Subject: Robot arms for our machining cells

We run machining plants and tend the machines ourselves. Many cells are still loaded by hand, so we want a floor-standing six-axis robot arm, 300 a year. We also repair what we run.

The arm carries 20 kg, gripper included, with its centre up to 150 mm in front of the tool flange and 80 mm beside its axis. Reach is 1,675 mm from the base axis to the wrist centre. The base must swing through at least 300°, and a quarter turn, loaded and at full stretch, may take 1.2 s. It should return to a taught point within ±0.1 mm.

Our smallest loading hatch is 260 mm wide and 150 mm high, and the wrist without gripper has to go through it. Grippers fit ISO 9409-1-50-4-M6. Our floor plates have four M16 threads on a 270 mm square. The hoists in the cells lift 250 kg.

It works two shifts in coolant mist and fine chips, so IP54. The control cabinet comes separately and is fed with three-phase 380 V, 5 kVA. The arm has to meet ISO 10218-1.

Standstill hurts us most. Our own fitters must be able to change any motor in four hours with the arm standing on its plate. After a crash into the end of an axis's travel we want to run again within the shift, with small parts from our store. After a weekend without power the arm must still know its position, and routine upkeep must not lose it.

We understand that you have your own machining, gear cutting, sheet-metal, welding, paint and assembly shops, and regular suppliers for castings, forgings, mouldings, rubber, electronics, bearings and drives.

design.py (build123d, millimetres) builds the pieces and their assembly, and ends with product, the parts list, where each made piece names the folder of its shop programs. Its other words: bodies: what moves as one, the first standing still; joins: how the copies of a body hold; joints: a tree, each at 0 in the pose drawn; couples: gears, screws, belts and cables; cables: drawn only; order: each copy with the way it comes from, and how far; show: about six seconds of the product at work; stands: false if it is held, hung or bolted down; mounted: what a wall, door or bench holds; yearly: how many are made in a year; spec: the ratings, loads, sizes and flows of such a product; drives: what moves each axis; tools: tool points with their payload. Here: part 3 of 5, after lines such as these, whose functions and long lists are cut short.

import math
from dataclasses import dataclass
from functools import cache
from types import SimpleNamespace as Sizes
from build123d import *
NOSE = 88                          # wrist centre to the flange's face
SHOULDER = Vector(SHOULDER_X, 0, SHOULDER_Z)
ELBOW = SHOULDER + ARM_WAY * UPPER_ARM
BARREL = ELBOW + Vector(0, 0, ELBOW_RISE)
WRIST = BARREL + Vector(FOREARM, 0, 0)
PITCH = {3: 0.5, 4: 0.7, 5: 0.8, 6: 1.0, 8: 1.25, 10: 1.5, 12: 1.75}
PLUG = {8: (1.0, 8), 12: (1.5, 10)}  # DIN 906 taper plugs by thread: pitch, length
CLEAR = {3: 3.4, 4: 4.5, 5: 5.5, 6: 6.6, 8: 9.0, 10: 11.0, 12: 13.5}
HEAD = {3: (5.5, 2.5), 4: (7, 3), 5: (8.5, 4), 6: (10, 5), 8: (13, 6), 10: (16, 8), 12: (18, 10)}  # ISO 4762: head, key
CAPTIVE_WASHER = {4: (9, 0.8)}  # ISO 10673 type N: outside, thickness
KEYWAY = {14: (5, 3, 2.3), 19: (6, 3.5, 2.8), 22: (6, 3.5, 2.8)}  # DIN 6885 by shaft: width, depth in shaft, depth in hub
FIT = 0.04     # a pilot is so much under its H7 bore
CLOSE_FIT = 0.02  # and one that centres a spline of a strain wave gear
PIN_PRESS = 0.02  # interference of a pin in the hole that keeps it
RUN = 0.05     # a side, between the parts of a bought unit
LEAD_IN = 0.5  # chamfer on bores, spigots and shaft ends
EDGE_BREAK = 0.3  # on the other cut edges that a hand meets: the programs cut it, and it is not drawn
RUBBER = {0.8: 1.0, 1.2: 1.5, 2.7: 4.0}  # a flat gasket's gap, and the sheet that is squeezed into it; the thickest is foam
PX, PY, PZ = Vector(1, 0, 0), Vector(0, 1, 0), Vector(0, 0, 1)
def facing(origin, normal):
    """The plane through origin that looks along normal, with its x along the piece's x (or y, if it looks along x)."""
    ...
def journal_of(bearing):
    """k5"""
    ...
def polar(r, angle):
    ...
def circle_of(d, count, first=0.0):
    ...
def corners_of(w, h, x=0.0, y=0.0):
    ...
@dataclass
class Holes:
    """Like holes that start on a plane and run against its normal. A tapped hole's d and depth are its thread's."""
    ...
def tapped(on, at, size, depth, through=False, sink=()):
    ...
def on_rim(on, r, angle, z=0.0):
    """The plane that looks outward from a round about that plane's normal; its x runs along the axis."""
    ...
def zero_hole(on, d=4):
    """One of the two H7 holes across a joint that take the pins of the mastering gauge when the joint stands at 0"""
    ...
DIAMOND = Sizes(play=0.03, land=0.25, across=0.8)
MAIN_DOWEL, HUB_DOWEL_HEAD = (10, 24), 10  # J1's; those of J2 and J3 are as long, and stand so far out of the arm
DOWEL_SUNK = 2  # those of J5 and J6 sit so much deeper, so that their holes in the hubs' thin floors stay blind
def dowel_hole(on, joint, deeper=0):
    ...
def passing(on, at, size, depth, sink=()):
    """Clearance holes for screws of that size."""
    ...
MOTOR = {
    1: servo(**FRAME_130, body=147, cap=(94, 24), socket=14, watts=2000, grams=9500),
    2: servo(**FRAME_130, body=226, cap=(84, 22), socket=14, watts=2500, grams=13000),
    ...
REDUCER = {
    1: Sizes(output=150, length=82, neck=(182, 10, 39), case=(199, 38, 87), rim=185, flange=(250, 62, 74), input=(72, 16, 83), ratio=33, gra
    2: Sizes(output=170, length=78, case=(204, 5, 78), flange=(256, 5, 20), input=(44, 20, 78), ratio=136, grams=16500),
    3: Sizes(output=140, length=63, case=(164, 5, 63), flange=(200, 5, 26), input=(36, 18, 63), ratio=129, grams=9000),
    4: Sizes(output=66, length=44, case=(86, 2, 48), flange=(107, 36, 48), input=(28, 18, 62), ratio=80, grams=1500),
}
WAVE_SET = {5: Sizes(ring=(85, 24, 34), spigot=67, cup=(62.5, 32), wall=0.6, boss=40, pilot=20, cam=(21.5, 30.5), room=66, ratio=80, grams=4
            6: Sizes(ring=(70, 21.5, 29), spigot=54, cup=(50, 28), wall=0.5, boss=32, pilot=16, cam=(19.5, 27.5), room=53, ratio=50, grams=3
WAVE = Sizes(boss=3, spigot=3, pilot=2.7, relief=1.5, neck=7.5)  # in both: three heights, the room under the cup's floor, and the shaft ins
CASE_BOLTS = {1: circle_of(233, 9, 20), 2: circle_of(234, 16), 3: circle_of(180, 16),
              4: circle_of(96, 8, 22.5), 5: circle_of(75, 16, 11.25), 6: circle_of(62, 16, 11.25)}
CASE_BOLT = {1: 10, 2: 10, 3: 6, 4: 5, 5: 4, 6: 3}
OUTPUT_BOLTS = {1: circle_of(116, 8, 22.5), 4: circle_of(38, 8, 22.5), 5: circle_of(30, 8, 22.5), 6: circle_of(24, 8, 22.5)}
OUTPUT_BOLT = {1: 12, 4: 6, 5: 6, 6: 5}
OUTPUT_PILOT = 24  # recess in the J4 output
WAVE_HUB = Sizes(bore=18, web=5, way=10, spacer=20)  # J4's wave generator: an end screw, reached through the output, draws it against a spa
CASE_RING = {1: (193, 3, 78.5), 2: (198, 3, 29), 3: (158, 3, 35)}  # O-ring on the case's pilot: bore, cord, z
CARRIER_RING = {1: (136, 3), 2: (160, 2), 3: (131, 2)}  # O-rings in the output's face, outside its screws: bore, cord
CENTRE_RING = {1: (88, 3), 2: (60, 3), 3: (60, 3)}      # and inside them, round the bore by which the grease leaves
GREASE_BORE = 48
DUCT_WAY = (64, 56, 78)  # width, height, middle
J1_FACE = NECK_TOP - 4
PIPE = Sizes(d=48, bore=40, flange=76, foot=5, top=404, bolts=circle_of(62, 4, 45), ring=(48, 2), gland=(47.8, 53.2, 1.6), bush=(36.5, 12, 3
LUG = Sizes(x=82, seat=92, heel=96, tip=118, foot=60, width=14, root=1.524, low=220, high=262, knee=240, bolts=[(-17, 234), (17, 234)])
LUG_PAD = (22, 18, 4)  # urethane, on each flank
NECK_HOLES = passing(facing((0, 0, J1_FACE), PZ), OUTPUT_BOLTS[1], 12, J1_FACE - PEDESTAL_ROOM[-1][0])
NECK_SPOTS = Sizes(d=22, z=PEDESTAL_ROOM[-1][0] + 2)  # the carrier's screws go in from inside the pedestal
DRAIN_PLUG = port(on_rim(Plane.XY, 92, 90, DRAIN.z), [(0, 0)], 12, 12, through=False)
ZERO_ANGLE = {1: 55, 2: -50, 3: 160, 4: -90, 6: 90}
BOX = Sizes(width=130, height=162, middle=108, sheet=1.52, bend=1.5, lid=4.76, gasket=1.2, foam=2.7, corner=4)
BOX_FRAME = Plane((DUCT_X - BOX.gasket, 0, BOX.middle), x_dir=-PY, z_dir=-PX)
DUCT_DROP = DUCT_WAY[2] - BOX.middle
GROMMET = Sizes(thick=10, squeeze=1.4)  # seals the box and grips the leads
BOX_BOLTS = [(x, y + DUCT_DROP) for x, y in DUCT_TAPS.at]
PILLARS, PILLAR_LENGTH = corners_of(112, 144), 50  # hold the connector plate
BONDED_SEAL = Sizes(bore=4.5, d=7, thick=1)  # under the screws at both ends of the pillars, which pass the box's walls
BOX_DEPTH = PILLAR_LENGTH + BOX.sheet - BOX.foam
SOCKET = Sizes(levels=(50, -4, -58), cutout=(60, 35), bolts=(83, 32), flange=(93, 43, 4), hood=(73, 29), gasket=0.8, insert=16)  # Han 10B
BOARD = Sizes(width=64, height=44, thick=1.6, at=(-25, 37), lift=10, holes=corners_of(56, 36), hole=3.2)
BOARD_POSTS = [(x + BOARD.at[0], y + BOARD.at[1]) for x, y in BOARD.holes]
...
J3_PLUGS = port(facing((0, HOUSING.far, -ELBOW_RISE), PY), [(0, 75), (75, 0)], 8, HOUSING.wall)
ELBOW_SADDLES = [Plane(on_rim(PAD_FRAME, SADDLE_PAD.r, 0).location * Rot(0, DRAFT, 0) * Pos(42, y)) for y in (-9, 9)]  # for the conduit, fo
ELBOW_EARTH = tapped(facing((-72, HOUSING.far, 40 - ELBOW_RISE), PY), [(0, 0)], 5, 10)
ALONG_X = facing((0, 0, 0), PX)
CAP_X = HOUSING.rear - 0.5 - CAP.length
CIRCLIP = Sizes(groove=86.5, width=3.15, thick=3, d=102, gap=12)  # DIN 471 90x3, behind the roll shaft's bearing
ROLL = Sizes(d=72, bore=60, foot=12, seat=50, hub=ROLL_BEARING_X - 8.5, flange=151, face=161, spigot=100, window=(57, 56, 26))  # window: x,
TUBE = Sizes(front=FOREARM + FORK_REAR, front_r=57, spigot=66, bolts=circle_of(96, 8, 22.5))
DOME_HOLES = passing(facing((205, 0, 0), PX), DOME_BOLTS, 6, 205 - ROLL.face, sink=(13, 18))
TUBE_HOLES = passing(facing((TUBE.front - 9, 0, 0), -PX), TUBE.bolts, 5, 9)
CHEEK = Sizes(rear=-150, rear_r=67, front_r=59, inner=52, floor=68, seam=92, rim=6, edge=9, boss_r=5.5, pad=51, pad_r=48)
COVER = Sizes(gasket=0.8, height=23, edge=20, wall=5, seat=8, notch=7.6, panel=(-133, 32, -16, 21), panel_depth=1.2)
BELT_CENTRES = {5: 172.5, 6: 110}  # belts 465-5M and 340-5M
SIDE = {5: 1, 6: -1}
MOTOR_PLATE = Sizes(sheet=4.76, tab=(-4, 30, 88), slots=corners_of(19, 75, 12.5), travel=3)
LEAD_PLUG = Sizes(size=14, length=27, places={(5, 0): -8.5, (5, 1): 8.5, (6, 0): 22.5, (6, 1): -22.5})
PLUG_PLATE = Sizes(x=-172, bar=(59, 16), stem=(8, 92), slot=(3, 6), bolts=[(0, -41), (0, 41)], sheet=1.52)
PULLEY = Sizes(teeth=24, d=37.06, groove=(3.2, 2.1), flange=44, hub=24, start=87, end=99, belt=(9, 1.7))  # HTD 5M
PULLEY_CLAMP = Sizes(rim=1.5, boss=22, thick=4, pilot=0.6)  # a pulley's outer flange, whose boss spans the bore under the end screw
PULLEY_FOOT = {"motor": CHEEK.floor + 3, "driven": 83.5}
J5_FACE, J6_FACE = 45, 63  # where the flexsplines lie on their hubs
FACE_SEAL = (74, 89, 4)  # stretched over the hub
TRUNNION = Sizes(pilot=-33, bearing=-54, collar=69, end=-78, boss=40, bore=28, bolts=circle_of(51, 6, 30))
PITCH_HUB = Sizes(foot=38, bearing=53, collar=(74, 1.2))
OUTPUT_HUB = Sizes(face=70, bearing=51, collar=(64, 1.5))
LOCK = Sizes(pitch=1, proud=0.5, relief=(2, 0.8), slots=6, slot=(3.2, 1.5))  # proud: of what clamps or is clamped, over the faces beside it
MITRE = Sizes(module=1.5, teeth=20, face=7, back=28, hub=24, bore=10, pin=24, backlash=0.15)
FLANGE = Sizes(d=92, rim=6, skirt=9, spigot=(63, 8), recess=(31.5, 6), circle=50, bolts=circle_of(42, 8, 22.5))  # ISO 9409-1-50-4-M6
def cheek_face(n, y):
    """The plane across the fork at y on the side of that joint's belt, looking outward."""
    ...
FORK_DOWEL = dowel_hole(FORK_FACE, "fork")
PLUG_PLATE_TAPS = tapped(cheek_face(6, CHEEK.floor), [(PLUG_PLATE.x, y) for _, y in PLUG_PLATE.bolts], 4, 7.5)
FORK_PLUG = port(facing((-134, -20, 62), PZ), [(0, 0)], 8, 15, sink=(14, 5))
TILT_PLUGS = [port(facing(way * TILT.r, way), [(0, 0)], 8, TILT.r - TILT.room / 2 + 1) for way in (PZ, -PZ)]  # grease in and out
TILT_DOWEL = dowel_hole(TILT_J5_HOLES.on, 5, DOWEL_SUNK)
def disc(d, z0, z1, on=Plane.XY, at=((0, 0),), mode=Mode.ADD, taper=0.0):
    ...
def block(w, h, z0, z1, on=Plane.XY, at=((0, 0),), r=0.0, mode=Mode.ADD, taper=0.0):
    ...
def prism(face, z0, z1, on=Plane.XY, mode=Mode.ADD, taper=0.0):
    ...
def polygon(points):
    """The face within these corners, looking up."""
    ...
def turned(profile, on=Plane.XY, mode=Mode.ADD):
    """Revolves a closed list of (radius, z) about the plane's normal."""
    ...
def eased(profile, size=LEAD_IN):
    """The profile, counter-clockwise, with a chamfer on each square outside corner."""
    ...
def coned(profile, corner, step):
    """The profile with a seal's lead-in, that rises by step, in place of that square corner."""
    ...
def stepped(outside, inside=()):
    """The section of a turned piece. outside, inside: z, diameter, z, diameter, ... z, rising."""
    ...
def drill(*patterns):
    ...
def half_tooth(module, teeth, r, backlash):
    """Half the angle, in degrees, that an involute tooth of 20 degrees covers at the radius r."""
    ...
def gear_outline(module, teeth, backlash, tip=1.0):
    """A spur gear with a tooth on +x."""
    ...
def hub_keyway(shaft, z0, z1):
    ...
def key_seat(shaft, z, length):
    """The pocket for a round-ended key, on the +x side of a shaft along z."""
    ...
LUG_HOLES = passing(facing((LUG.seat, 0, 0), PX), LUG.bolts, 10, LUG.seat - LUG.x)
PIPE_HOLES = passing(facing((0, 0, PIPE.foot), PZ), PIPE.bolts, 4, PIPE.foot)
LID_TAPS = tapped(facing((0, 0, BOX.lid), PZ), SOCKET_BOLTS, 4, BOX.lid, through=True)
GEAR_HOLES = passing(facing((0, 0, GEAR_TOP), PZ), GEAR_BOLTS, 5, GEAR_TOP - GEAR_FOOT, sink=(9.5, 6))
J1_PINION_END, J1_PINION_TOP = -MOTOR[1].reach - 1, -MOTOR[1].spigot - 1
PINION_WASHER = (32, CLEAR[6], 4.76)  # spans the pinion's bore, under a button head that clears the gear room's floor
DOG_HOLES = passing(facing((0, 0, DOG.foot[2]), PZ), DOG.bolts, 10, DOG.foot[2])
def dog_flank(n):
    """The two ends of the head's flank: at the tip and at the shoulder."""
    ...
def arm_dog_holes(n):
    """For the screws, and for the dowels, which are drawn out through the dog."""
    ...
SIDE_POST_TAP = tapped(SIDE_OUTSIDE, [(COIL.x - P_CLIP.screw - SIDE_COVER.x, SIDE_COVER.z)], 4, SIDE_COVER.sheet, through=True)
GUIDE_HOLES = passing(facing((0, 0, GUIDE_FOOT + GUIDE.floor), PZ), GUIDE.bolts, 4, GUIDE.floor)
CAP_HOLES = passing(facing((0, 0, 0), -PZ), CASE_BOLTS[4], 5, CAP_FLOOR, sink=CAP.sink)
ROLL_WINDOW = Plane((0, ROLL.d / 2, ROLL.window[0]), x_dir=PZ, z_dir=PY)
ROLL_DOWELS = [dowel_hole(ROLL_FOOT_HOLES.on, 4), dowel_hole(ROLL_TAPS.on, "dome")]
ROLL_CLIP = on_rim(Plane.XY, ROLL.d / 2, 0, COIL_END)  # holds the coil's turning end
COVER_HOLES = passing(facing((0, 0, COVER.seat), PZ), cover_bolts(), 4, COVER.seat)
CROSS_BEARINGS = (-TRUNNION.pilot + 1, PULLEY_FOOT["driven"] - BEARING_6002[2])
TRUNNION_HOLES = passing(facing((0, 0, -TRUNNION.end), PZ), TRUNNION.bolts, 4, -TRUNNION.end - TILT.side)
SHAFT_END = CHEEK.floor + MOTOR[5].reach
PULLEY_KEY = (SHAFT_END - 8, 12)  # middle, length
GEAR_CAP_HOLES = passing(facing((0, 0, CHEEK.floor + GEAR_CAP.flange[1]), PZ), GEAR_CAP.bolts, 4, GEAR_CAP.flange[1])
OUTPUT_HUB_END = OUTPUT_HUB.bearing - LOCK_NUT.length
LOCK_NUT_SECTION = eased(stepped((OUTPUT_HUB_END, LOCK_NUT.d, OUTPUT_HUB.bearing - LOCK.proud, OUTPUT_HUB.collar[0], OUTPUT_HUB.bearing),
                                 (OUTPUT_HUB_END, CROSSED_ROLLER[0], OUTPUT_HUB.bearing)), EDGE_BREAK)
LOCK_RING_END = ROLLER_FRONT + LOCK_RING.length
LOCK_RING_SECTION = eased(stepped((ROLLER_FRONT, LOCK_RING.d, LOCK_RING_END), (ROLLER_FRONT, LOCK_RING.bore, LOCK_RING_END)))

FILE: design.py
LOCK_NUT_FACE, LOCK_RING_FACE = facing((0, 0, OUTPUT_HUB_END), -PZ), facing((0, 0, LOCK_RING_END), PZ)


def slotted_ring(section, face):
    """With slots in that face for a pin socket."""
    with BuildPart() as part:
        turned(section)
        with BuildSketch(face):
            with PolarLocations(section[0][0], LOCK.slots):
                Rectangle(12, LOCK.slot[0])
        extrude(amount=-LOCK.slot[1], mode=Mode.SUBTRACT)
    return part.part


def make_lock_nut():
    return slotted_ring(LOCK_NUT_SECTION, LOCK_NUT_FACE)


def make_lock_ring():
    return slotted_ring(LOCK_RING_SECTION, LOCK_RING_FACE)


SKIRT_END = OUTPUT_HUB.face - FLANGE.skirt
RIM_END = NOSE - FLANGE.spigot[1]
FLANGE_SECTION = eased(coned(stepped((SKIRT_END, FLANGE_SEAL[0], RIM_END - FLANGE.rim, FLANGE.d, RIM_END, FLANGE.spigot[0] - FIT, NOSE),
                                     (SKIRT_END, CROSSED_ROLLER[0], OUTPUT_HUB.face, 0, NOSE - FLANGE.recess[1], FLANGE.recess[0], NOSE)),
                             (FLANGE_SEAL[0] / 2, SKIRT_END), LIP_STEP[FLANGE_SEAL]))
TOOL_FACE = facing((0, 0, NOSE), PZ)
FLANGE_HOLES = passing(TOOL_FACE, FLANGE.bolts, 4, NOSE - OUTPUT_HUB.face, sink=(7.6, FLANGE.spigot[1] + 5))
TOOL_TAPS = tapped(TOOL_FACE, circle_of(FLANGE.circle, 4, 45), 6, NOSE - OUTPUT_HUB.face, through=True)
TOOL_DOWEL = Holes(TOOL_FACE, [(0, FLANGE.circle / 2)], 6, 7, "reamed")
FLANGE_DOWEL = dowel_hole(facing((0, 0, OUTPUT_HUB.face), -PZ), 6, DOWEL_SUNK)
FLANGE_ZERO = zero_hole(on_rim(Plane.XY, FLANGE.d / 2, ZERO_ANGLE[6], RIM_END - FLANGE.rim / 2), 3)


def make_tool_flange():
    with BuildPart() as part:
        turned(FLANGE_SECTION)
        drill(FLANGE_HOLES, TOOL_TAPS, TOOL_DOWEL, FLANGE_DOWEL, FLANGE_ZERO)
    return part.part


# ================================================================ bought parts
def hex_socket(across, z0, z1):
    with BuildSketch(Plane.XY.offset(z0)) as socket:
        RegularPolygon(across / 2, 6, major_radius=False)
    extrude(socket.sketch, z1 - z0, mode=Mode.SUBTRACT)


@cache
def cap_screw(size, length):
    head, key = HEAD[size]
    with BuildPart() as part:
        turned([(0, -length), (size / 2 - 0.4, -length), (size / 2, 0.4 - length), (size / 2, 0), (head / 2, 0),
                (head / 2, 0.9 * size), (head / 2 - 0.1 * size, size), (0, size)])
        hex_socket(key, 0.45 * size, size)
    return part.part


@cache
def button_screw(size, length):
    with BuildPart() as part:
        turned([(0, -length), (size / 2, -length), (size / 2, 0), (0.95 * size, 0), (0.95 * size, 0.1 * size), (0.75 * size, 0.37 * size),
                (0.42 * size, 0.55 * size), (0, 0.55 * size)])
        hex_socket(0.65 * size, 0.2 * size, size)
    return part.part


@cache
def washer_screw(size, length):
    """A cap screw on its captive washer. The length is taken from under the head."""
    d, thick = CAPTIVE_WASHER[size]
    with BuildPart() as part:
        add(Pos(0, 0, thick) * cap_screw(size, length))
        disc(d, 0, thick)
    return part.part


@cache
def plug(size, length):
    with BuildPart() as part:
        turned(eased(stepped((-length, size, 0))))
        hex_socket(size / 2, -0.4 * length, 0)
    return part.part


@cache
def sleeve(*outside, bore=0.0):
    """A plain turned part: z, diameter, z, ... z."""
    with BuildPart() as part:
        turned(stepped(outside, (outside[0], bore, outside[-1])))
    return part.part


@cache
def diamond_pin(d, length, head):
    """A round shank from z = 0, and a head that bears on two lands, toward +y and -y."""
    r, land, across = (d - DIAMOND.play) / 2, DIAMOND.land * d / 2, DIAMOND.across * d / 2
    tip = math.sqrt(r ** 2 - land ** 2) * across / (across - land)
    shank = (d + PIN_PRESS) / 2
    with BuildPart() as part:
        turned([(0, 0), (shank - LEAD_IN, 0), (shank, LEAD_IN), (shank, length - head), (r, length - head), (r, length - LEAD_IN), (r - LEAD_IN, length), (0, length)])
        with BuildSketch(Plane.XY.offset(length - head)):
            Circle(d)
            add(polygon([(across, 0), (0, tip), (-across, 0), (0, -tip)]), mode=Mode.SUBTRACT)
        extrude(amount=head, mode=Mode.SUBTRACT)
    return part.part


DOG_DOWEL_TAP = tapped(facing((0, 0, DOG_PLATE.dowel[1]), PZ), [(0, 0)], 6, 10)


@cache
def dog_dowel():
    """Its thread, by which it is drawn out of the arm, lies at the dog's end."""
    with BuildPart() as part:
        disc(DOG_PLATE.dowel[0], 0, DOG_PLATE.dowel[1])
        drill(DOG_DOWEL_TAP)
    return part.part


@cache
def o_ring(bore_d, cord):
    with BuildPart() as part:
        Torus((bore_d + cord) / 2, cord / 2)
    return part.part


@cache
def bearing_ring(size, outer):
    """One ring of a sealed ball bearing; the seals, and the balls in the inner ring's groove, go with the outer one."""
    d, outside, width = size
    land, groove, play = d + 0.32 * (outside - d), d + 0.2 * (outside - d), RUN * outer
    race = (0, land + 2 * play, 0.3 * width + play, groove + 2 * play, 0.7 * width - play, land + 2 * play, width)
    with BuildPart() as part:
        turned(stepped((0, outside, width), race) if outer else stepped(race, (0, d, width)))
    return part.part


@cache
def shaft_seal(size, over=0.0):
    """DIN 3760 A, open toward z = 0; its lip is drawn into the shaft."""
    shaft, outside, width = size
    r, out, wall = shaft / 2, (outside + over) / 2, min(2, (outside - shaft) / 8)
    with BuildPart() as part:
        turned([(out, 0), (out, width), (r + wall / 2, width), (r + wall / 2, 0.55 * width), (r - 0.25, 0.3 * width), (r + wall / 2, 1), (r + 1.3 * wall, 1),
                (r + 1.3 * wall, width - 2), (out - wall, width - 2), (out - wall, 0)])
    return part.part


def make_face_seal():
    inside, outside, width = FACE_SEAL
    with BuildPart() as part:
        turned([(inside / 2, 0), (outside / 2, 0), (outside / 2, width + 0.8), (outside / 2 - 2, width + 0.8), (inside / 2 + 2, width - 1.5), (inside / 2, width - 1.5)])
    return part.part


def make_circlip():
    # of even width, without its eyes
    with BuildPart() as part:
        turned(stepped((-CIRCLIP.thick, CIRCLIP.d, 0), (-CIRCLIP.thick, CIRCLIP.groove, 0)))
        block(CIRCLIP.d, CIRCLIP.gap, -CIRCLIP.thick, 0, at=[(CIRCLIP.d / 2, 0)], mode=Mode.SUBTRACT)
    return part.part


@cache
def key(shaft, length):
    """DIN 6885 A, as it lies in a shaft along z."""
    width, depth, _ = KEYWAY[shaft]
    with BuildPart() as part:
        with BuildSketch(Plane((shaft / 2 - depth, 0, 0), x_dir=PZ, z_dir=PX)):
            SlotOverall(length, width)
        extrude(amount=width)
    return part.part


@cache
def urethane_pad(length, width, thick):
    with BuildPart() as part:
        block(length, width, 0, thick, r=1)
    return part.part


def motor_key(n):
    """Middle and length of the key on a motor's shaft."""
    m = MOTOR[n]
    length = {22: 32, 19: 22, 14: 14}[m.shaft]
    return (2 if m.shaft == 14 else 5) - m.reach + length / 2, length


def motor_rooms(n):
    """Diameter, from, to of the rotor's magnets, the brake and the encoder."""
    m = MOTOR[n]
    brake = m.body - 0.38 * m.frame
    return (0.46 * m.frame, m.flange + 8, brake - 10), (0.76 * m.frame, brake, m.body - 3), (m.cap[0] - 8, m.body + 2, m.body + m.cap[1] - 4)


def motor_sockets(n):
    """Where the power and brake lead and the encoder lead plug in, or, on the wrist's motors, where their flying leads come out."""
    m = MOTOR[n]
    if not m.socket:
        return [(side * 9, m.frame / 2 - 1, m.body + m.cap[1] / 2) for side in (-1, 1)]
    return [(0, m.frame / 2 + m.socket, 0.63 * m.body), (0, m.frame / 2 + m.socket, m.body + m.cap[1] / 2 + 2)]


def motor_tap(n):
    return tapped(facing((0, 0, -MOTOR[n].reach), -PZ), [(0, 0)], MOTOR[n].tap, 2.6 * MOTOR[n].tap)


def servo_stator(n):
    m = MOTOR[n]
    magnets, brake, encoder = motor_rooms(n)
    with BuildPart() as part:
        with BuildSketch():
            Rectangle(m.frame, m.frame)
            Circle(0.655 * m.frame, mode=Mode.INTERSECT)
        extrude(amount=m.flange)
        with BuildSketch(Plane.XY.offset(m.flange)):
            Rectangle(m.frame, m.frame)
            with Locations(corners_of(m.frame - 1, m.frame - 1)):
                Circle(m.notch, mode=Mode.SUBTRACT)
        square_cap = m.cap[0] == m.frame  # the encoder's cap carries on the body's section
        extrude(amount=m.body - m.flange + m.cap[1] * square_cap)
        turned(eased(stepped((-m.spigot, m.pilot - FIT, 1))))
        if not square_cap:
            turned(eased(stepped((m.body - 1, m.cap[0], m.body + m.cap[1])), 2))
        size = max(0.25 * m.frame, 18) if m.socket else 12
        for x, y, z in motor_sockets(n):
            block(size, min(size, m.cap[1] - 6), 0, m.cap[0] / 2 - 5 - y, facing((x, y, z), PY), r=2)
        for d, z0, z1 in ((m.shaft + 3 + 2 * RUN, -m.spigot, encoder[2]), (m.shaft + 9, -m.spigot, 1 - m.spigot),
                          (magnets[0] + 1, magnets[1] - RUN, magnets[2] + RUN), brake, encoder):
            disc(d, z0, z1, mode=Mode.SUBTRACT)
        disc(CLEAR[m.bolt], 0, m.flange, at=m.bolts, mode=Mode.SUBTRACT)
        if m.ring:
            turned(stepped((0, m.ring[0] + 2.6 * m.ring[1], 0.78 * m.ring[1]), (0, m.ring[0] - 0.2, 0.78 * m.ring[1])), mode=Mode.SUBTRACT)
    return part.part


def servo_rotor(n):
    m = MOTOR[n]
    magnets, _, encoder = motor_rooms(n)
    shoulder = -m.spigot - (m.frame > 60)
    with BuildPart() as part:
        turned(stepped((-m.reach, m.shaft - 0.02, shoulder, m.shaft + 3, magnets[1], magnets[0], magnets[2], m.shaft + 3, encoder[2] - 3)))
        key_seat(m.shaft, *motor_key(n))
        drill(motor_tap(n))
    return part.part


def servo_brake(n):
    d, z0, z1 = motor_rooms(n)[1]
    return sleeve(z0, d, z1, bore=MOTOR[n].shaft + 3 + 2 * RUN)


def servo_encoder(n):
    d, z0, z1 = motor_rooms(n)[2]
    return sleeve(z0, d, z1, bore=MOTOR[n].shaft + 4)


def main_race(n):
    """Diameter, from, to of the main bearing between a reducer's output and its case."""
    r = REDUCER[n]
    return (r.output + r.case[0]) / 2, r.case[1] + 4, r.length - 5


def input_rounds(n):
    """Diameter, from, to of a reducer's input and of its bearing. J4's has none: the motor's shaft carries it."""
    d, z0, _ = REDUCER[n].input
    return [REDUCER[n].input] + [(d + 6, z0 + 4, z0 + 14)] * (n != 4)


def case_holes(n):
    d, z0, z1 = WAVE_SET[n].ring if n in WAVE_SET else REDUCER[n].flange
    on = facing((0, 0, z1), PZ) if n == 4 else facing((0, 0, z0), -PZ)
    return passing(on, CASE_BOLTS[n], CASE_BOLT[n], z1 - z0, sink=(11, 6.5) if n == 3 else ())


def output_holes(n):
    face = facing((0, 0, 0), -PZ)
    if n in HUB:
        large, small, dowel = hub_bolts(n)
        return [tapped(face, large, HUB[n].large[0], 26), tapped(face, small, HUB[n].small[0], 22), Holes(face, dowel, HUB[n].dowel, 11, "reamed")]
    if n in WAVE_SET:
        return [passing(facing((0, 0, WAVE.boss), PZ), OUTPUT_BOLTS[n], OUTPUT_BOLT[n], WAVE.boss)]
    return [tapped(face, OUTPUT_BOLTS[n], OUTPUT_BOLT[n], {1: 24, 4: 15}[n]), dowel_hole(face, n)]


def input_holes(n):
    if n == 1:
        return [tapped(facing((0, 0, GEAR_FOOT - J1_FACE), PZ), GEAR_BOLTS, 5, GEAR_FOOT - J1_FACE - REDUCER[1].input[2], through=True)]
    return [tapped(facing((0, 0, SHAFT_END - J5_FACE), PZ), [(0, 0)], 5, 13)] if n == 5 else []


def reducer_case(n):
    r, (race, z0, z1) = REDUCER[n], main_race(n)
    with BuildPart() as part:
        for d, low, high in (r.case, r.flange, *([r.neck] if n == 1 else [])):
            turned(eased(stepped((low, d - FIT, high))))
        for d, low, high in ((r.output, 0, r.length), (race, z0, z1), (r.input[0], 0, r.case[2])):
            disc(d + 2 * RUN, low - RUN, high + RUN, mode=Mode.SUBTRACT)
        if n == 1:  # a rim carries the pilot on past the O-ring
            disc(r.rim, r.length, r.case[2], mode=Mode.SUBTRACT)
        if n in CASE_RING:
            inside, cord, z = CASE_RING[n]
            turned(stepped((z - 0.7 * cord, r.case[0] + 1, z + 0.7 * cord), (z - 0.7 * cord, inside + 1.2, z + 0.7 * cord)), mode=Mode.SUBTRACT)
        drill(case_holes(n))
    return part.part


def reducer_output(n):
    r, (race, z0, z1) = REDUCER[n], main_race(n)
    with BuildPart() as part:
        turned(eased(stepped((0, r.output - FIT, z0, race, z1, r.output - FIT, r.length))))
        for d, low, high in input_rounds(n):
            disc(d + 2 * RUN, low - RUN, high + RUN, mode=Mode.SUBTRACT)
        if n == 1:
            turned(stepped((0, 80, 6, GEAR_BORE, r.input[1])), mode=Mode.SUBTRACT)
        if n in HUB:
            disc(GREASE_BORE, 0, r.input[1], mode=Mode.SUBTRACT)
        for inside, cord in (rings[n] for rings in (CARRIER_RING, CENTRE_RING) if n in rings):
            turned(stepped((0, inside + 2.7 * cord, 0.78 * cord), (0, inside - 0.2, 0.78 * cord)), mode=Mode.SUBTRACT)
        if n == 4:
            turned(stepped((0, OUTPUT_PILOT, 3, WAVE_HUB.way, r.input[1] - 1, r.input[0] + 2 * RUN, r.input[1])), mode=Mode.SUBTRACT)
        drill(*output_holes(n))
    return part.part


WAVE_SEAT = REDUCER[4].input[2] - WAVE_HUB.bore - WAVE_HUB.web  # of the end screw's head


def reducer_input(n):
    _, z0, z1 = REDUCER[n].input
    with BuildPart() as part:
        for row in input_rounds(n):
            disc(*row)
        if n == 1:  # hollow, with a flange for the centre gear
            top = GEAR_FOOT - J1_FACE
            disc(90, z1, top)
            turned(stepped((z0, GEAR_BORE, top - 3.5, GEAR_SPIGOT, top)), mode=Mode.SUBTRACT)
        elif n in PINION:
            p = PINION[n]
            with BuildSketch(Plane.XY.offset(z1 - p.face - 2)):
                add(gear_outline(p.module, p.teeth, 0, tip=1.2))
                Circle(p.module * (p.teeth - 1.6) / 2)
            extrude(amount=p.face + 2, mode=Mode.SUBTRACT)
            disc(13, z1 - p.face - 9, z1, mode=Mode.SUBTRACT)
        else:  # the wave generator's hub
            turned(stepped((z0, WAVE_HUB.way, WAVE_SEAT, CLEAR[5], z1 - WAVE_HUB.bore, MOTOR[4].shaft, z1)), mode=Mode.SUBTRACT)
            hub_keyway(MOTOR[4].shaft, z1 - WAVE_HUB.bore, z1)
        drill(*input_holes(n))
    return part.part


# The component sets are drawn round and without teeth, and each wave generator as one with its thin bearing
def circular_spline(n):
    w = WAVE_SET[n]
    (d, z0, z1), foot = w.ring, w.ring[1] - WAVE.spigot
    with BuildPart() as part:
        turned(eased(stepped((foot, w.spigot, z0, d - CLOSE_FIT, z1), (foot, w.cup[0] + 2 * RUN, z1))))
        drill(case_holes(n))
    return part.part


def flexspline(n):
    w = WAVE_SET[n]
    d, length = w.cup
    with BuildPart() as part:
        turned(stepped((0, d, length), (0, w.pilot, w.wall, d - 2 * w.wall, length)))
        turned(stepped((0, w.boss, WAVE.boss), (0, w.pilot, WAVE.boss)))
        drill(*output_holes(n))
    return part.part


def wave_shaft(n):
    """Behind the cam: a shoulder, the bearing's journal, and the seat of pulley or mitre gear."""
    if n == 5:
        foot = PULLEY_FOOT["driven"] - J5_FACE
        return BEARING_6802[0] + 2.5, foot - BEARING_6802[2], journal_of(BEARING_6802), foot - 0.5, MOTOR[5].shaft - 0.02, SHAFT_END - J5_FACE
    foot = J6_FACE - MITRE.back
    return BEARING_6805[0] + 2.5, foot - BEARING_6805[2], journal_of(BEARING_6805), foot, MITRE.bore - 0.02, foot + 14


def wave_generator(n):
    w = WAVE_SET[n]
    tip = WAVE.pilot - BEARING_686[2], journal_of(BEARING_686), WAVE.pilot, WAVE.neck
    with BuildPart() as part:
        turned(eased(stepped((*tip, w.cam[0], w.cup[0] - 2 * (w.wall + RUN), w.cam[1], *wave_shaft(n))), EDGE_BREAK))
        if n == 5:
            key_seat(MOTOR[5].shaft, PULLEY_KEY[0] - J5_FACE, PULLEY_KEY[1])
        else:
            disc(3, -MITRE.bore, MITRE.bore, facing((0, 0, J6_FACE - MITRE.pin), PX), mode=Mode.SUBTRACT)
        drill(*input_holes(n))
    return part.part


def make_mitre_gear():
    """Straight teeth at 45 degrees; the cones' apex is the origin."""
    m = MITRE
    pitch = m.module * m.teeth / 2
    cone, virtual = pitch * math.sqrt(2), m.teeth * math.sqrt(2)
    toe, root = 1 - m.face / cone, (pitch - 1.25 * m.module / math.sqrt(2), pitch + 1.25 * m.module / math.sqrt(2))
    heel = Plane((pitch, 0, pitch), x_dir=(1, 0, -1), z_dir=(1, 0, 1))
    flank = [polar(r, half_tooth(m.module, virtual, r, m.backlash)) for r in (cone + m.module * k for k in (-1.6, -0.8, -0.3, 0.3, 1))]
    section = [heel.from_local_coords((x - cone, y)) for x, y in flank + [(x, -y) for x, y in flank[::-1]]]
    tooth = Solid.make_loft([Wire.make_polygon([p * size for p in section]) for size in (toe + 0.005, 0.995)], ruled=True)
    with BuildPart() as part:
        turned([(m.bore / 2, root[1] * toe + 1), (root[0] * toe - 1, root[1] * toe + 1), (root[0] * toe, root[1] * toe), root,
                (m.hub / 2, root[1] + root[0] - m.hub / 2), (m.hub / 2, m.back), (m.bore / 2, m.back)])
        with PolarLocations(0, m.teeth):
            add(tooth)
        disc(3, -m.hub, m.hub, facing((0, 0, m.pin), PX), mode=Mode.SUBTRACT)
    return part.part


def belt(n):
    # drawn to the roots of its teeth, which lie on the pulleys' tips
    with BuildPart() as part:
        with BuildSketch():
            with Locations((-BELT_CENTRES[n] / 2, 0)):
                SlotCenterToCenter(BELT_CENTRES[n], PULLEY.d + 2 * PULLEY.belt[1])
                SlotCenterToCenter(BELT_CENTRES[n], PULLEY.d, mode=Mode.SUBTRACT)
        extrude(amount=PULLEY.belt[0])
    return part.part


def contact_grid(columns, rows):
    return {2.5: [at.position for at in GridLocations(48 / columns, 24 / rows, columns, rows).local_locations]}


# three modules, each with three power contacts and four for signals
MAIN_CONTACTS = {4.5: [(x - 3, y) for x in (-15, 0, 15) for y in (-8, 0, 8)], 2.5: [(x + 4, y) for x in (-15, 0, 15) for y in (-9, -3, 3, 9)]}


def bulkhead_connector(contacts, code):
    """A bulkhead housing with its contact insert and two latch levers. Of the insert's four corners, the one numbered code has a coding pin, the others bushes."""
    length, width, thick = SOCKET.flange
    hood, height = SOCKET.hood
    with BuildPart() as part:
        block(length, width, 0, thick, r=4)
        block(hood, width - 1, thick, height, r=5)
        block(hood - 8, width - 9, 14, height, r=2, mode=Mode.SUBTRACT)
        block(SOCKET.cutout[0] - 3, SOCKET.cutout[1] - 8, -SOCKET.insert, height - 4, r=3)
        for d, places in contacts.items():
            disc(d, height - 12, height, at=places, mode=Mode.SUBTRACT)
        guides = corners_of(50, 20)
        disc(3.5, height - 5, height + 2, at=[guides.pop(code)])
        disc(3.7, height - 12, height, at=guides, mode=Mode.SUBTRACT)
        for end in (1, -1):
            arm = polygon([(end * x, z) for x, z in ((17, 12), (25, 8), (50, 27), (50, 43), (46, 43), (38, 30), (18, 20))])
            for side in (1, -1):
                prism(arm, side * (width / 2 - 1), side * (width / 2 + 1.5), Plane.XZ)
            block(3, width, 28, 43, at=[(end * 48.5, 0)])
        disc(CLEAR[4], 0, thick, at=corners_of(*SOCKET.bolts), mode=Mode.SUBTRACT)
    return part.part


def make_corner_seam():
    # the sealant that fills a corner of the folded box
    with BuildPart() as part:
        with BuildSketch():
            Circle(BOX.sheet + BOX.bend)
            Rectangle(10, 10, align=Align.MIN, mode=Mode.INTERSECT)
        extrude(amount=BOX_DEPTH)
    return part.part


def make_connector_gasket():
    with BuildPart() as part:
        with BuildSketch():
            RectangleRounded(*SOCKET.flange[:2], 4)
            RectangleRounded(*SOCKET.cutout, 2, mode=Mode.SUBTRACT)
            with Locations(corners_of(*SOCKET.bolts)):
                Circle(CLEAR[4] / 2, mode=Mode.SUBTRACT)
        extrude(amount=RUBBER[SOCKET.gasket])
    return part.part


PILLAR_TAPS = [tapped(facing((0, 0, z), way), [(0, 0)], 4, 12) for z, way in ((0, -PZ), (PILLAR_LENGTH, PZ))]


def make_pillar():
    with BuildPart() as part:
        with BuildSketch():
            RegularPolygon(4, 6, major_radius=False)
        extrude(amount=PILLAR_LENGTH)
        drill(*PILLAR_TAPS)
    return part.part


STANDOFF_TAP = tapped(facing((0, 0, BOARD.lift), PZ), [(0, 0)], 3, 4)


def make_standoff():
    # blind, so that it closes its hole in the box; its head and groove, which lock it in the sheet, are not drawn
    with BuildPart() as part:
        disc(STANDOFF_D, 0, BOARD.lift)
        drill(STANDOFF_TAP)
    return part.part


def make_battery_clip():
    b = BATTERY
    with BuildPart() as part:
        disc(b.d + 2 * b.band, -b.clip / 2, b.clip / 2, Plane.YZ, [(0, b.centre)])
        block(b.clip, 10, 0, b.centre - b.d / 2 + 1.5)
        disc(b.d, -b.clip, b.clip, Plane.YZ, [(0, b.centre)], Mode.SUBTRACT)
        block(2 * b.clip, b.mouth, b.centre, b.centre + b.d, mode=Mode.SUBTRACT)
        drill(passing(facing((0, 0, b.centre), PZ), [(0, 0)], 3, b.centre, sink=(6.2, b.centre - b.floor)))
    return part.part


def hexagon_nut(size, across, height):
    with BuildPart() as part:
        with BuildSketch():
            RegularPolygon(across / 2, 6, major_radius=False)
            Circle(size / 2, mode=Mode.SUBTRACT)
        extrude(amount=height)
    return part.part


def make_harness_wrap():
    """Foam tape round the eight leads of J3 to J6, as a saddle squeezes it."""
    with BuildPart() as part:
        with BuildSketch():
            Circle(SADDLE.gap / 2 + 0.5)
            Circle(6.7, mode=Mode.SUBTRACT)
            for d, u, v in (leads[n] for leads in (POWER_LEAD, ENCODER_LEAD) for n in (3, 4)):
                with Locations((u, v)):
                    Circle(d / 2, mode=Mode.SUBTRACT)
            with Locations(EARTH_LEAD.in_conduit):
                Circle(EARTH_LEAD.d / 2, mode=Mode.SUBTRACT)
        extrude(amount=SADDLE.width / 2 + 1, both=True)
    return part.part


def entry(n, k):
    """Where a motor's lead passes the grommet, in the box's frame: k is 0 for power and 1 for the encoder."""
    return (8 * n - 28, -9) if k else (16 * ((n - 1) % 3 - 1), (-47, -20)[n > 3])


def make_grommet():
    g = GROMMET
    with BuildPart() as part:
        block(*(size + g.squeeze for size in DUCT_WAY[:2]), -g.thick, 0, at=[(0, DUCT_DROP)], r=12 + g.squeeze / 2)
        for k, leads in enumerate((POWER_LEAD, ENCODER_LEAD)):
            for n, (d, *_) in leads.items():
                disc(d, -g.thick, 0, at=[entry(n, k)], mode=Mode.SUBTRACT)
        disc(EARTH_LEAD.d, -g.thick, 0, at=[EARTH_LEAD.entry], mode=Mode.SUBTRACT)
    return part.part


def socket_flange(z0, z1):
    s = WRIST_SOCKET
    block(s.flange, s.flange, z0, z1, r=2.5)
    disc(CLEAR[3], z0, z1, at=s.bolts, mode=Mode.SUBTRACT)


def make_wrist_connector():
    """A straight M23 socket with a square flange."""
    s = WRIST_SOCKET
    with BuildPart() as part:
        socket_flange(0, s.thick)
        turned(eased(stepped((-s.rear, s.hole - 0.5, 1, s.d - 1.5, s.thread[0], s.d, s.thread[1]))))
    return part.part


def make_socket_gasket():
    with BuildPart() as part:
        socket_flange(0, RUBBER[WRIST_SOCKET.gasket])
        disc(WRIST_SOCKET.hole, 0, RUBBER[WRIST_SOCKET.gasket], mode=Mode.SUBTRACT)
    return part.part


def make_wrist_plug():
    """An angled M23 plug, in its socket's frame. It goes on straight; only its coupling nut turns, which is not drawn apart"""
    p, s = WRIST_PLUG, WRIST_SOCKET
    top = p.lift + p.d / 2 - 1
    with BuildPart() as part:
        turned(eased(stepped((p.nut[0], p.d, p.nut[1], p.d - 3, top), (p.nut[0], s.d, s.thread[1], 0, top))))
        turned(eased(stepped((0, p.d - 5, 20, p.d - 3, p.length - 8, p.d - 8, p.length))), facing((0, 0, p.lift), PY))
    return part.part

POST_STUD = 6
POST_TAP = tapped(facing((0, 0, SIDE_COVER.post), PZ), [(0, 0)], 4, 9)


def make_clip_post():
    with BuildPart() as part:
        with BuildSketch():
            RegularPolygon(3.5, 6, major_radius=False)
        extrude(amount=SIDE_COVER.post)
        disc(4, -POST_STUD, 0)
        drill(POST_TAP)
    return part.part


def make_conduit_elbow():
    c = CONDUIT_ELBOW
    bend = Edge.make_tangent_arc((0, 0, c.lift + c.leg), -PZ, (c.leg, 0, c.lift))
    with BuildPart() as part:
        block(*c.foot[:2], 0, c.foot[2], r=4)
        block(c.foot[0] - 4, c.d - 14, 0, c.lift)
        for d, mode in ((c.d, Mode.ADD), (CONDUIT.d, Mode.SUBTRACT)):
            with BuildSketch(Plane.XY.offset(c.lift + c.leg)) as mouth:
                Circle(d / 2)
            sweep(mouth.sketch, bend, mode=mode)
        disc(9, c.d / 4, c.d, facing((9, 0, c.lift + 9), -PY), mode=Mode.SUBTRACT)  # the earth wires come out here
        disc(CLEAR[5], 0, c.foot[2], at=c.bolts, mode=Mode.SUBTRACT)
    return part.part


def clip_height(bore_d):
    """Of a clip's middle over its foot."""
    return bore_d / 2 + P_CLIP.band + 0.2


@cache
def cable_clip(bore_d):
    c, middle = P_CLIP, [(0, clip_height(bore_d))]
    with BuildPart() as part:
        disc(bore_d + 2 * c.band, -c.width / 2, c.width / 2, Plane.XZ, middle)
        block(c.screw + 4, c.width, 0, c.foot, at=[(c.screw / 2 + 2, 0)])
        disc(bore_d, -c.width, c.width, Plane.XZ, middle, Mode.SUBTRACT)
        disc(CLEAR[4], 0, c.foot, at=[(c.screw, 0)], mode=Mode.SUBTRACT)
    return part.part


def make_window_bush():
    """Lines the roll shaft's window, with a lip over its outer edge."""
    _, length, width = ROLL.window
    with BuildPart() as part:
        block(length + 6, width + 6, -10, 3, ROLL_WINDOW, r=13)
        disc(ROLL.d, 0, ROLL.hub, mode=Mode.SUBTRACT)
        block(length + 0.8, width + 0.8, -11, 3, ROLL_WINDOW, r=10.4)
        disc(ROLL.d + 4, 0, ROLL.hub, mode=Mode.INTERSECT)
        block(length - 5, width - 5, -12, 4, ROLL_WINDOW, r=7.5, mode=Mode.SUBTRACT)
    return part.part


EARTH_LUG = Sizes(d=10, thick=1, barrel=(7, 7, 15))  # barrel: diameter, from, to


def make_earth_lug():
    d, start, end = EARTH_LUG.barrel
    with BuildPart() as part:
        disc(EARTH_LUG.d, 0, EARTH_LUG.thick)
        block(end, 5, 0, EARTH_LUG.thick, at=[(end / 2, 0)])
        disc(d, start, end, Plane.YZ, [(0, d / 2 + 0.3)])
        disc(5.3, 0, EARTH_LUG.thick, mode=Mode.SUBTRACT)
    return part.part


def make_lead_plug():
    """A plug in its cap."""
    p = LEAD_PLUG
    with BuildPart() as part:
        block(p.size, p.size, -p.length / 2, p.length / 2 - 7, Plane.XZ, [(0, p.size / 2)], r=1)
        block(p.size - 2, p.size - 2, 0, p.length / 2, Plane.XZ, [(0, p.size / 2)], r=1)
    return part.part


def make_cable_tie():
    """Round two plugs and one half of their plate."""
    length, height = 2 * LEAD_PLUG.size, PLUG_PLATE.sheet + LEAD_PLUG.size
    with BuildPart() as part:
        block(length + 2, height + 2, -2.4, 2.4, Plane.XZ, [(0, height / 2)], r=1)
        block(length, height, -3, 3, Plane.XZ, [(0, height / 2)], mode=Mode.SUBTRACT)
    return part.part


# ================================================================ where everything sits
IN_BOX, IN_ARM, IN_ELBOW, IN_WRIST = BOX_FRAME.location, ARM_FRAME.location, Pos(BARREL), Pos(WRIST)
ON_ROLL_AXIS, ON_TOOL_AXIS, ON_CROSS_AXIS = IN_ELBOW * ALONG_X.location, IN_WRIST * ALONG_X.location, IN_WRIST * cheek_face(6, 0).location
FLIP = Rot(180, 0, 0)
ON_LID = IN_BOX * Pos(0, 0, BOX_DEPTH + BOX.foam)
AT_CONNECTOR = [ON_LID * Pos(0, y, BOX.lid + SOCKET.gasket) for y in SOCKET.levels]
ON_HATCH = IN_ELBOW * HATCH_FACE.location
ON_CAP = ON_ROLL_AXIS * Pos(0, 0, CAP_X)
IN_CHEEK = {n: IN_WRIST * cheek_face(n, 0).location for n in SIDE}
AT_BELT_MOTOR = {n: IN_CHEEK[n] * Pos(-BELT_CENTRES[n], 0) for n in SIDE}
AT_PLATE = {n: AT_BELT_MOTOR[n] * Pos(0, 0, CHEEK.floor) for n in SIDE}
AT_COVER = {n: IN_CHEEK[n] * Pos(0, 0, CHEEK.seam + COVER.gasket) for n in SIDE}
AT_MOTOR = {1: J1_MOTOR_FACE.location, 2: J2_MOTOR_FACE.location * Rot(0, 0, 90), 3: IN_ELBOW * J3_MOTOR_FACE.location * Rot(0, 0, 90),
            4: ON_CAP * Rot(0, 180, 0), 5: AT_PLATE[5] * FLIP, 6: AT_PLATE[6] * FLIP}
AT_ROTOR = {**AT_MOTOR, 1: AT_MOTOR[1] * Rot(0, 0, J1_GEARS.angle + 180 + 180 / J1_GEARS.pinion)}
AT_CASE = {1: Pos(0, 0, J1_FACE), 2: facing(SHOULDER + PY * J2_FACE, PY).location, 3: facing(ELBOW + PY * J3_FACE, PY).location,
           4: IN_ELBOW * facing((J4_FACE, 0, 0), -PX).location, 5: IN_CHEEK[5] * Pos(0, 0, J5_FACE), 6: IN_WRIST * facing((J6_FACE, 0, 0), -PX).location}
AT_OUTPUT = {**AT_CASE, **{n: IN_ARM * Pos(h.x, 0, h.face) * FLIP for n, h in HUB.items()}}
AT_INPUT = {n: AT_CASE[n] * Rot(0, 0, turn) for n, turn in {1: J1_GEARS.angle, 2: 90, 3: 90, 4: 180, 5: 0, 6: -180 / MITRE.teeth}.items()}
AT_CENTRE_GEAR = Rot(0, 0, J1_GEARS.angle)
AT_MITRE = [ON_CROSS_AXIS, ON_TOOL_AXIS * Rot(0, 0, 180 / MITRE.teeth)]
AT_PULLEY = [AT_BELT_MOTOR[5], AT_BELT_MOTOR[6], IN_CHEEK[5], IN_CHEEK[6]]
AT_DOG = Pos(-DOG.r, 0, DECK.low) * FLIP * Rot(0, 0, -90)
AT_LUG_PAD = [facing((LUG.tip - LUG_PAD[0] / 2, side * LUG.width / 2, LUG.high - LUG_PAD[1] / 2), PY * side).location for side in (1, -1)]
AT_ARM_DOG = {n: IN_ARM * on.location for n, on in DOG_FRAME.items()}
AT_DOG_PAD = [at * Pos(0, 0, DOG_PLATE.thick / 2) * Rot(turn, 0, 0) * Pos(sum(map(Vector, dog_flank(n)), Vector()) / 2) * Rot(0, 0, DOG_PLATE.flank) * Rot(-90, 0, 0)
              for n, at in AT_ARM_DOG.items() for turn in (0, 180)]
ON_DOOR = IN_BOX * DOOR_FRAME.location * Pos(0, 0, BOX.gasket)
AT_CLIP = ON_DOOR * FLIP * Pos(*DOOR.clip)
AT_BATTERY = AT_CLIP * Pos(-BATTERY.drop - BATTERY.length / 2, 0, BATTERY.centre) * Rot(0, 90, 0)
AT_BOARD = IN_BOX * Pos(*BOARD.at, BOARD.lift) * Rot(0, 0, 180)
AT_EARTH = IN_BOX * Pos(*EARTH_STUD.at)
AT_STUD_LUG = [AT_EARTH * Pos(0, 0, BOX.sheet + k * (EARTH_LUG.thick + LOCK_WASHER.thick + EARTH_STUD.nut[1])) * Rot(0, 0, turn) for k, turn in enumerate(EARTH_STUD.lugs)]
AT_SADDLE = [on.location for on in DRUM_SADDLES] + [IN_ELBOW * on.location for on in ELBOW_SADDLES]
AT_CONDUIT_ELBOW = IN_ARM * CONDUIT_FRAME.location
AT_CABLE_CLIP = [on.location for on in TURRET_CLIPS]
AT_EARTH_LUG = [IN_BOX * Pos(*EARTH_BOND, BOX.sheet) * Rot(0, 0, 35), TURRET_EARTH.on.location * Rot(0, 0, 200),
                IN_ARM * ARM_EARTH.on.location, IN_ELBOW * ELBOW_EARTH.on.location * Rot(0, 0, 180)]
AT_LOCK_WASHER = [at * Pos(0, 0, EARTH_LUG.thick) for at in AT_EARTH_LUG + AT_STUD_LUG]
ON_SIDE = IN_ELBOW * SIDE_FACE.location
AT_SIDE_COVER = ON_SIDE * Pos(0, 0, HATCH.gasket)
AT_WRIST_CONNECTOR = [AT_SIDE_COVER * Pos(x, y, SIDE_COVER.sheet + WRIST_SOCKET.gasket) for x, y in WRIST_SOCKET.at]
AT_CLIP_POST = AT_SIDE_COVER * Pos(*SIDE_POST_TAP.at[0]) * Rot(0, 180, 0)
AT_COIL_CLIP = [AT_CLIP_POST * Pos(-P_CLIP.screw, 0, SIDE_COVER.post), ON_ROLL_AXIS * ROLL_CLIP.location]  # the coil's standing end and its turning end
AT_PLUG_PLATE = IN_CHEEK[6] * Pos(PLUG_PLATE.x, 0, CHEEK.floor)
AT_LEAD_PLUG = {lead: AT_PLUG_PLATE * Pos(x, 0, PLUG_PLATE.sheet) for lead, x in LEAD_PLUG.places.items()}
AT_CABLE_TIE = [AT_PLUG_PLATE * Pos(side * (PLUG_PLATE.bar[0] / 2 - LEAD_PLUG.size), 0) for side in (-1, 1)]
AT_LINK_DOWEL = [frame * h.seats(0.5 - h.depth)[0] for frame, h in (
    (ON_ROLL_AXIS, ROLL_DOWELS[0]), (ON_ROLL_AXIS, ROLL_DOWELS[1]), (IN_WRIST, FORK_DOWEL), (IN_WRIST, TILT_DOWEL), (ON_TOOL_AXIS, FLANGE_DOWEL))]
AT_PIPE = Pos(0, 0, J1_FACE - PIPE.foot)
AT_BEARING_6812 = Pos(0, 0, GEAR_HUB - BEARING_6812[2])
AT_BEARING_6813 = ON_CROSS_AXIS * Pos(0, 0, -TRUNNION.bearing)
AT_BEARING_6002 = [ON_CROSS_AXIS * Pos(0, 0, z) for z in CROSS_BEARINGS]
AT_BEARING_6018 = ON_ROLL_AXIS * Pos(0, 0, ROLL_BEARING_X)
AT_BEARING_6814 = IN_CHEEK[5] * Pos(0, 0, PITCH_HUB.bearing)
AT_BEARING_6802 = IN_CHEEK[5] * Pos(0, 0, PULLEY_FOOT["driven"] - BEARING_6802[2])
AT_BEARING_6805 = ON_TOOL_AXIS * Pos(0, 0, MITRE.back)
AT_BEARING_686 = [AT_CASE[n] * Pos(0, 0, WAVE.pilot - BEARING_686[2]) for n in WAVE_SET]
AT_CROSSED_ROLLER = ON_TOOL_AXIS * Pos(0, 0, OUTPUT_HUB.bearing)


def on_all(frames, seats):
    return [frame * seat for frame in (frames if isinstance(frames, list) else [frames]) for seat in seats]


def spots(at, z=0.0, turn=Rot()):
    return [Pos(x, y, z) * turn for x, y in at]


AT_BONDED_SEAL = on_all(IN_BOX, spots(PILLARS, 0, FLIP)) + on_all(ON_LID, spots(PILLARS, BOX.lid))


def screws(size, length, seats, shape=cap_screw, painted=False):
    standard = {cap_screw: "ISO4762", button_screw: "ISO7380"}[shape]
    return Sizes(name=f"{standard} M{size}x{length}", shape=shape, size=size, length=length, seats=seats, painted=painted, more={})


def slot_screws(size, length, seats):
    """Screws that clamp across a slot bear on a hardened captive washer."""
    return Sizes(name=f"socket cap screw with captive washer ISO 10644 M{size}x{length}", shape=washer_screw, size=size, length=length, seats=seats, painted=False,
                 more={"material": "steel", "threads": male_thread(size, PITCH[size], 0, CAPTIVE_WASHER[size][1] - length)})


def plugs(size, seats, painted=False):
    pitch, length = PLUG[size]
    return Sizes(name=f"taper plug DIN 906 M{size}x{pitch:g}", shape=plug, size=size, length=length, seats=seats, painted=painted,
                 more={"material": "steel", "threads": male_thread(size, pitch, 0, -length)})


def male_thread(d, pitch, z0, z1):
    return [{"male": True, "d": d, "pitch": pitch, "from": [0, 0, z0], "to": [0, 0, z1]}]


def motor_screws(n, length):
    return screws(MOTOR[n].bolt, length, on_all(AT_MOTOR[n], spots(MOTOR[n].bolts, MOTOR[n].flange)))


# Cap screws are class 12.9, those on captive washers and the button heads 10.9.
# The earth screws have lock washers; all others go in with threadlocker, which also seals the threads that pass a wall.
# The plugs' taper, and the liquid gasket in the metal joints of forearm, rear cap and wrist, are not drawn
SCREWS = {
    "Lug screw": screws(10, 25, LUG_HOLES.seats()),
    "Drain plug": plugs(12, DRAIN_PLUG.seats(-0.5)),
    "Pipe screw": screws(4, 12, on_all(AT_PIPE, PIPE_HOLES.seats())),
    "Box screw": screws(6, 12, on_all(IN_BOX, spots(BOX_BOLTS, BOX.sheet))),
    "Pillar screw": screws(4, 12, on_all(AT_BONDED_SEAL[:4], [Pos(0, 0, BONDED_SEAL.thick)]), button_screw),
    "Plate screw": screws(4, 12, on_all(AT_BONDED_SEAL[4:], [Pos(0, 0, BONDED_SEAL.thick)]), button_screw),
    "Connector screw": screws(4, 10, on_all(ON_LID, LID_TAPS.seats(SOCKET.gasket + SOCKET.flange[2]))),
    "Board screw": screws(3, 5, on_all(IN_BOX, spots(BOARD_POSTS, BOARD.lift + BOARD.thick)), button_screw),
    "Battery screw": screws(3, 5, [AT_CLIP * Pos(0, 0, BATTERY.floor)], button_screw),
    "Door screw": screws(4, 8, on_all(ON_DOOR, spots(DOOR.bolts, DOOR.sheet)), button_screw),
    "J1 carrier screw": screws(12, 50, spots(NECK_HOLES.at, NECK_SPOTS.z, FLIP)),
    "Centre gear screw": screws(5, 20, on_all(AT_CENTRE_GEAR, GEAR_HOLES.seats())),
    "J1 case screw": screws(10, 25, on_all(AT_CASE[1], case_holes(1).seats())),
    "Dog screw": screws(10, 35, on_all(AT_DOG, DOG_HOLES.seats())),
    "J1 pinion screw": screws(6, 16, [AT_ROTOR[1] * Pos(0, 0, J1_PINION_END - PINION_WASHER[2]) * FLIP], button_screw),
    "J1 motor screw": motor_screws(1, 25),
    "Turret plug": plugs(12, DECK_PLUG.seats(-1) + DRUM_PLUGS.seats()),
    "J2 case screw": screws(10, 30, on_all(AT_CASE[2], case_holes(2).seats()), painted=True),
    "J2 pinion screw": screws(6, PINION[2].screw, [AT_ROTOR[2] * Pos(0, 0, PINION[2].tip) * FLIP]),
    "J2 motor screw": motor_screws(2, 25),
    "J2 large hub screw": screws(12, 40, on_all(IN_ARM, hub_holes(2)[0].seats()), painted=True),
    "J2 small hub screw": screws(10, 35, on_all(IN_ARM, hub_holes(2)[1].seats()), painted=True),
    "J3 large hub screw": screws(10, 35, on_all(IN_ARM, hub_holes(3)[0].seats()), painted=True),
    "J3 small hub screw": screws(8, 35, on_all(IN_ARM, hub_holes(3)[1].seats()), painted=True),
    "Hub plug": plugs(8, [IN_ARM * h.seats()[0] for h in HUB_PLUGS], painted=True),
    "Arm dog screw": screws(8, 20, [at * seat for n, at in AT_ARM_DOG.items() for seat in arm_dog_holes(n)[0].seats()]),
    "Conduit screw": screws(5, 10, on_all(IN_ARM, CONDUIT_TAPS.seats(CONDUIT_ELBOW.foot[2]))),
    "Clip screw": screws(4, 8, on_all(AT_CABLE_CLIP + AT_COIL_CLIP, [Pos(P_CLIP.screw, 0, P_CLIP.foot)])),
    "Earth screw": screws(5, 10, on_all(AT_LOCK_WASHER[1:4], [Pos(0, 0, LOCK_WASHER.thick)])),
    "Base earth screw": screws(5, 12, [AT_LOCK_WASHER[0] * Pos(0, 0, LOCK_WASHER.thick)]),
    "Side cover screw": screws(4, 12, on_all(IN_ELBOW, SIDE_TAPS.seats(HATCH.gasket + SIDE_COVER.sheet)), painted=True),
    "Socket screw": screws(3, 8, on_all(AT_WRIST_CONNECTOR, spots(WRIST_SOCKET.bolts, WRIST_SOCKET.thick))),
    "Guide screw": screws(4, 12, on_all(ON_ROLL_AXIS, GUIDE_HOLES.seats()), button_screw),
    "Plug plate screw": screws(4, 8, on_all(IN_WRIST, PLUG_PLATE_TAPS.seats(PLUG_PLATE.sheet))),
    "Saddle screw": screws(4, 6, on_all(AT_SADDLE, spots(SADDLE.bolts, SADDLE.sheet))),
    "J3 case screw": screws(6, 25, on_all(AT_CASE[3], case_holes(3).seats()), painted=True),
    "J3 pinion screw": screws(6, PINION[3].screw, [AT_ROTOR[3] * Pos(0, 0, PINION[3].tip) * FLIP]),
    "J3 motor screw": motor_screws(3, 20),
    "Elbow plug": plugs(8, on_all(IN_ELBOW, J3_PLUGS.seats())),
    "Cap screw": screws(5, 45, on_all(ON_CAP, CAP_HOLES.seats())),
    "J4 motor screw": motor_screws(4, 16),
    "J4 hub screw": screws(5, 16, [AT_INPUT[4] * Pos(0, 0, WAVE_SEAT) * FLIP]),
    "Hatch screw": screws(3, 8, on_all(IN_ELBOW, HATCH_TAPS.seats(HATCH.gasket + HATCH.sheet)), button_screw, True),
    "Roll shaft screw": screws(6, 25, on_all(ON_ROLL_AXIS, spots(OUTPUT_BOLTS[4], J4_FACE + ROLL.foot))),
    "Dome screw": screws(6, 35, on_all(IN_ELBOW, DOME_HOLES.seats()), painted=True),
    "Fork screw": screws(5, 20, on_all(IN_ELBOW, TUBE_HOLES.seats()), painted=True),
    "Fork plug": plugs(8, on_all(IN_WRIST, FORK_PLUG.seats())),
    "J5 case screw": screws(4, 16, on_all(AT_CASE[5], case_holes(5).seats())),
    "Gear cap screw": screws(4, 16, on_all(IN_CHEEK[5], GEAR_CAP_HOLES.seats())),
    "J5 motor screw": motor_screws(5, 12),
    "J6 motor screw": motor_screws(6, 12),
    "J5 plate screw": slot_screws(4, 12, on_all(AT_PLATE[5], spots(MOTOR_PLATE.slots, MOTOR_PLATE.sheet))),
    "J6 plate screw": slot_screws(4, 12, on_all(AT_PLATE[6], spots(MOTOR_PLATE.slots, MOTOR_PLATE.sheet))),
    "Pulley screw": screws(5, 16, on_all(AT_PULLEY, [Pos(0, 0, PULLEY.end + PULLEY_CLAMP.thick)])),
    "Far cover screw": screws(4, 16, on_all(AT_COVER[5], COVER_HOLES.seats()), painted=True),
    "Near cover screw": screws(4, 16, on_all(AT_COVER[6], COVER_HOLES.seats()), painted=True),
    "J5 output screw": screws(6, 25, on_all(AT_OUTPUT[5], output_holes(5)[0].seats())),
    "Trunnion screw": screws(4, 40, on_all(ON_CROSS_AXIS, TRUNNION_HOLES.seats())),
    "J6 case screw": screws(3, 16, on_all(AT_CASE[6], case_holes(6).seats())),
    "J6 output screw": screws(5, 8, on_all(AT_OUTPUT[6], output_holes(6)[0].seats())),
    "Wrist plug": plugs(8, [IN_WRIST * h.seats(-0.5)[0] for h in TILT_PLUGS]),
    "Flange screw": screws(4, 10, on_all(ON_TOOL_AXIS, FLANGE_HOLES.seats())),
}


def set_of(name):
    row = SCREWS[name]
    return [seat * row.shape(row.size, row.length) for seat in row.seats]


def squeezed(gap):
    """Puts a flat gasket in the middle of its gap."""
    return Pos(0, 0, (gap - RUBBER[gap]) / 2)


def motor_ring(n):
    inside, cord = MOTOR[n].ring
    return AT_MOTOR[n] * Pos(0, 0, 0.28 * cord) * o_ring(inside, cord)


def case_ring(n):
    inside, cord, z = CASE_RING[n]
    return AT_CASE[n] * Pos(0, 0, z) * o_ring(inside + 1, cord)


def face_ring(n, rings):
    return AT_OUTPUT[n] * Pos(0, 0, 0.28 * rings[n][1]) * o_ring(*rings[n])


def rotor_key(n):
    middle, length = motor_key(n)
    return AT_ROTOR[n] * Pos(0, 0, middle) * key(MOTOR[n].shaft, length)


def hub_dowel(n):
    h, hole, length = HUB[n], hub_holes(n)[2], MAIN_DOWEL[1]
    (x, y), = hole.at
    foot = hole.seats(h.face - h.floor + length - HUB_DOWEL_HEAD)[0] * Rot(0, 0, math.degrees(math.atan2(y, x)))
    return IN_ARM * foot * FLIP * diamond_pin(h.dowel, length, HUB_DOWEL_HEAD)


# ================================================================ harness
INSERTS = [at * Pos(0, 0, -SOCKET.insert) for at in AT_CONNECTOR]


def way(body, frame, *rows):
    """Points of a cable's way, each with its direction, given in that frame."""
    return [(body, (frame * Pos(at)).position, (Rot(frame.orientation) * Pos(heading)).position.normalized()) for at, heading in rows]


def under_saddle(body, at):
    return way(body, at, *(((0, y, SADDLE.rise / 2), PY) for y in (-8, 8)))


def through_clip(body, at, bore_d, heading=1):
    return way(body, at, *(((0, heading * y, clip_height(bore_d)), PY * heading) for y in (-6, 6)))


def coil(body):
    """Every eighth of a turn between the two clips."""
    rise = COIL.pitch / (2 * math.pi * COIL.r)
    return way(body, IN_ELBOW, *(((COIL.x + COIL.pitch * k / 8, *polar(COIL.r, 45 * k)), (rise, *polar(1, 45 * k + 90))) for k in range(2, 8 * COIL.turns - 1)))


HOME = Location()
BASE_RUN = way("base", HOME, ((-100, 0, DUCT_WAY[2]), PX), ((0, 0, 185), PZ), ((0, 0, PIPE.top + PIPE.bush[2]), PZ))
TURRET_RUN = {1: way("turret", HOME, ((26, 36, 444), (0.55, 0.8, 0))) + through_clip("turret", AT_CABLE_CLIP[0], LEAD_CLIP),
              2: way("turret", HOME, ((32, 26, 462), (0.9, 0.45, 0))) + through_clip("turret", AT_CABLE_CLIP[1], LEAD_CLIP, -1) + way("turret", HOME, ((128, 85, 448), (0, 1, 0.3)))}
IN_CLIP = (2.25, -4.5)  # where the power lead and the encoder lead lie in their clip
# The shoulder's conduit is 740 long and winds over the drum; the elbow's is 640 long and passes between the arm and the J4 motor.
# Through the whole ranges both stay clear of the motors and bend to no less than R 55.
ELBOW_IN, ELBOW_OUT = way("upper arm", AT_CONDUIT_ELBOW, ((0, 0, CONDUIT_ELBOW.lift + CONDUIT_ELBOW.leg), -PZ), ((CONDUIT_ELBOW.leg, 0, CONDUIT_ELBOW.lift), PX))
SHOULDER_LOOP = [*under_saddle("turret", AT_SADDLE[1]), *way("turret", IN_ARM, ((118, 54, -155), (0.93, -0.16, -0.33)), ((291, 178, -310), PX),
                                                              ((367, 157, -274), (0.5, -0.47, 0.73)), ((351, 94, -178), (-0.69, -0.4, 0.6))), ELBOW_IN]
ELBOW_LOOP = [ELBOW_OUT, *way("elbow", IN_ARM, ((429, 48, -160), (0.3, 0.6, -0.75)), ((528, 198, -158), (0.7, 0.2, 0.7))), *under_saddle("elbow", AT_SADDLE[2])]
ARM_RUN = [*way("turret", HOME, ((45, 42, 488), (0.8, 0.25, 0.4))), *under_saddle("turret", AT_SADDLE[0]), *SHOULDER_LOOP, *ELBOW_LOOP,
           *under_saddle("elbow", AT_SADDLE[3]), *way("elbow", IN_ELBOW, ((-124, 8, -122), (0.3, 1, 0.1)))]
ELBOW_RUN = way("elbow", IN_ELBOW, ((-108, 55, -116), (0.3, 1, 0.15)))
COIL_RUN = [*through_clip("elbow", AT_COIL_CLIP[0], COIL_CLIP, -1), *coil("elbow"), *through_clip("forearm", AT_COIL_CLIP[1], COIL_CLIP, -1)]
WRIST_RUN = [*COIL_RUN, *way("forearm", IN_ELBOW, ((30, 12, 52), (0.9, -0.6, 0)), ((61, 0, 32), (0.7, 0, -1)), ((106, 0, 0), PX), ((TUBE.front + 10, 0, 0), PX))]
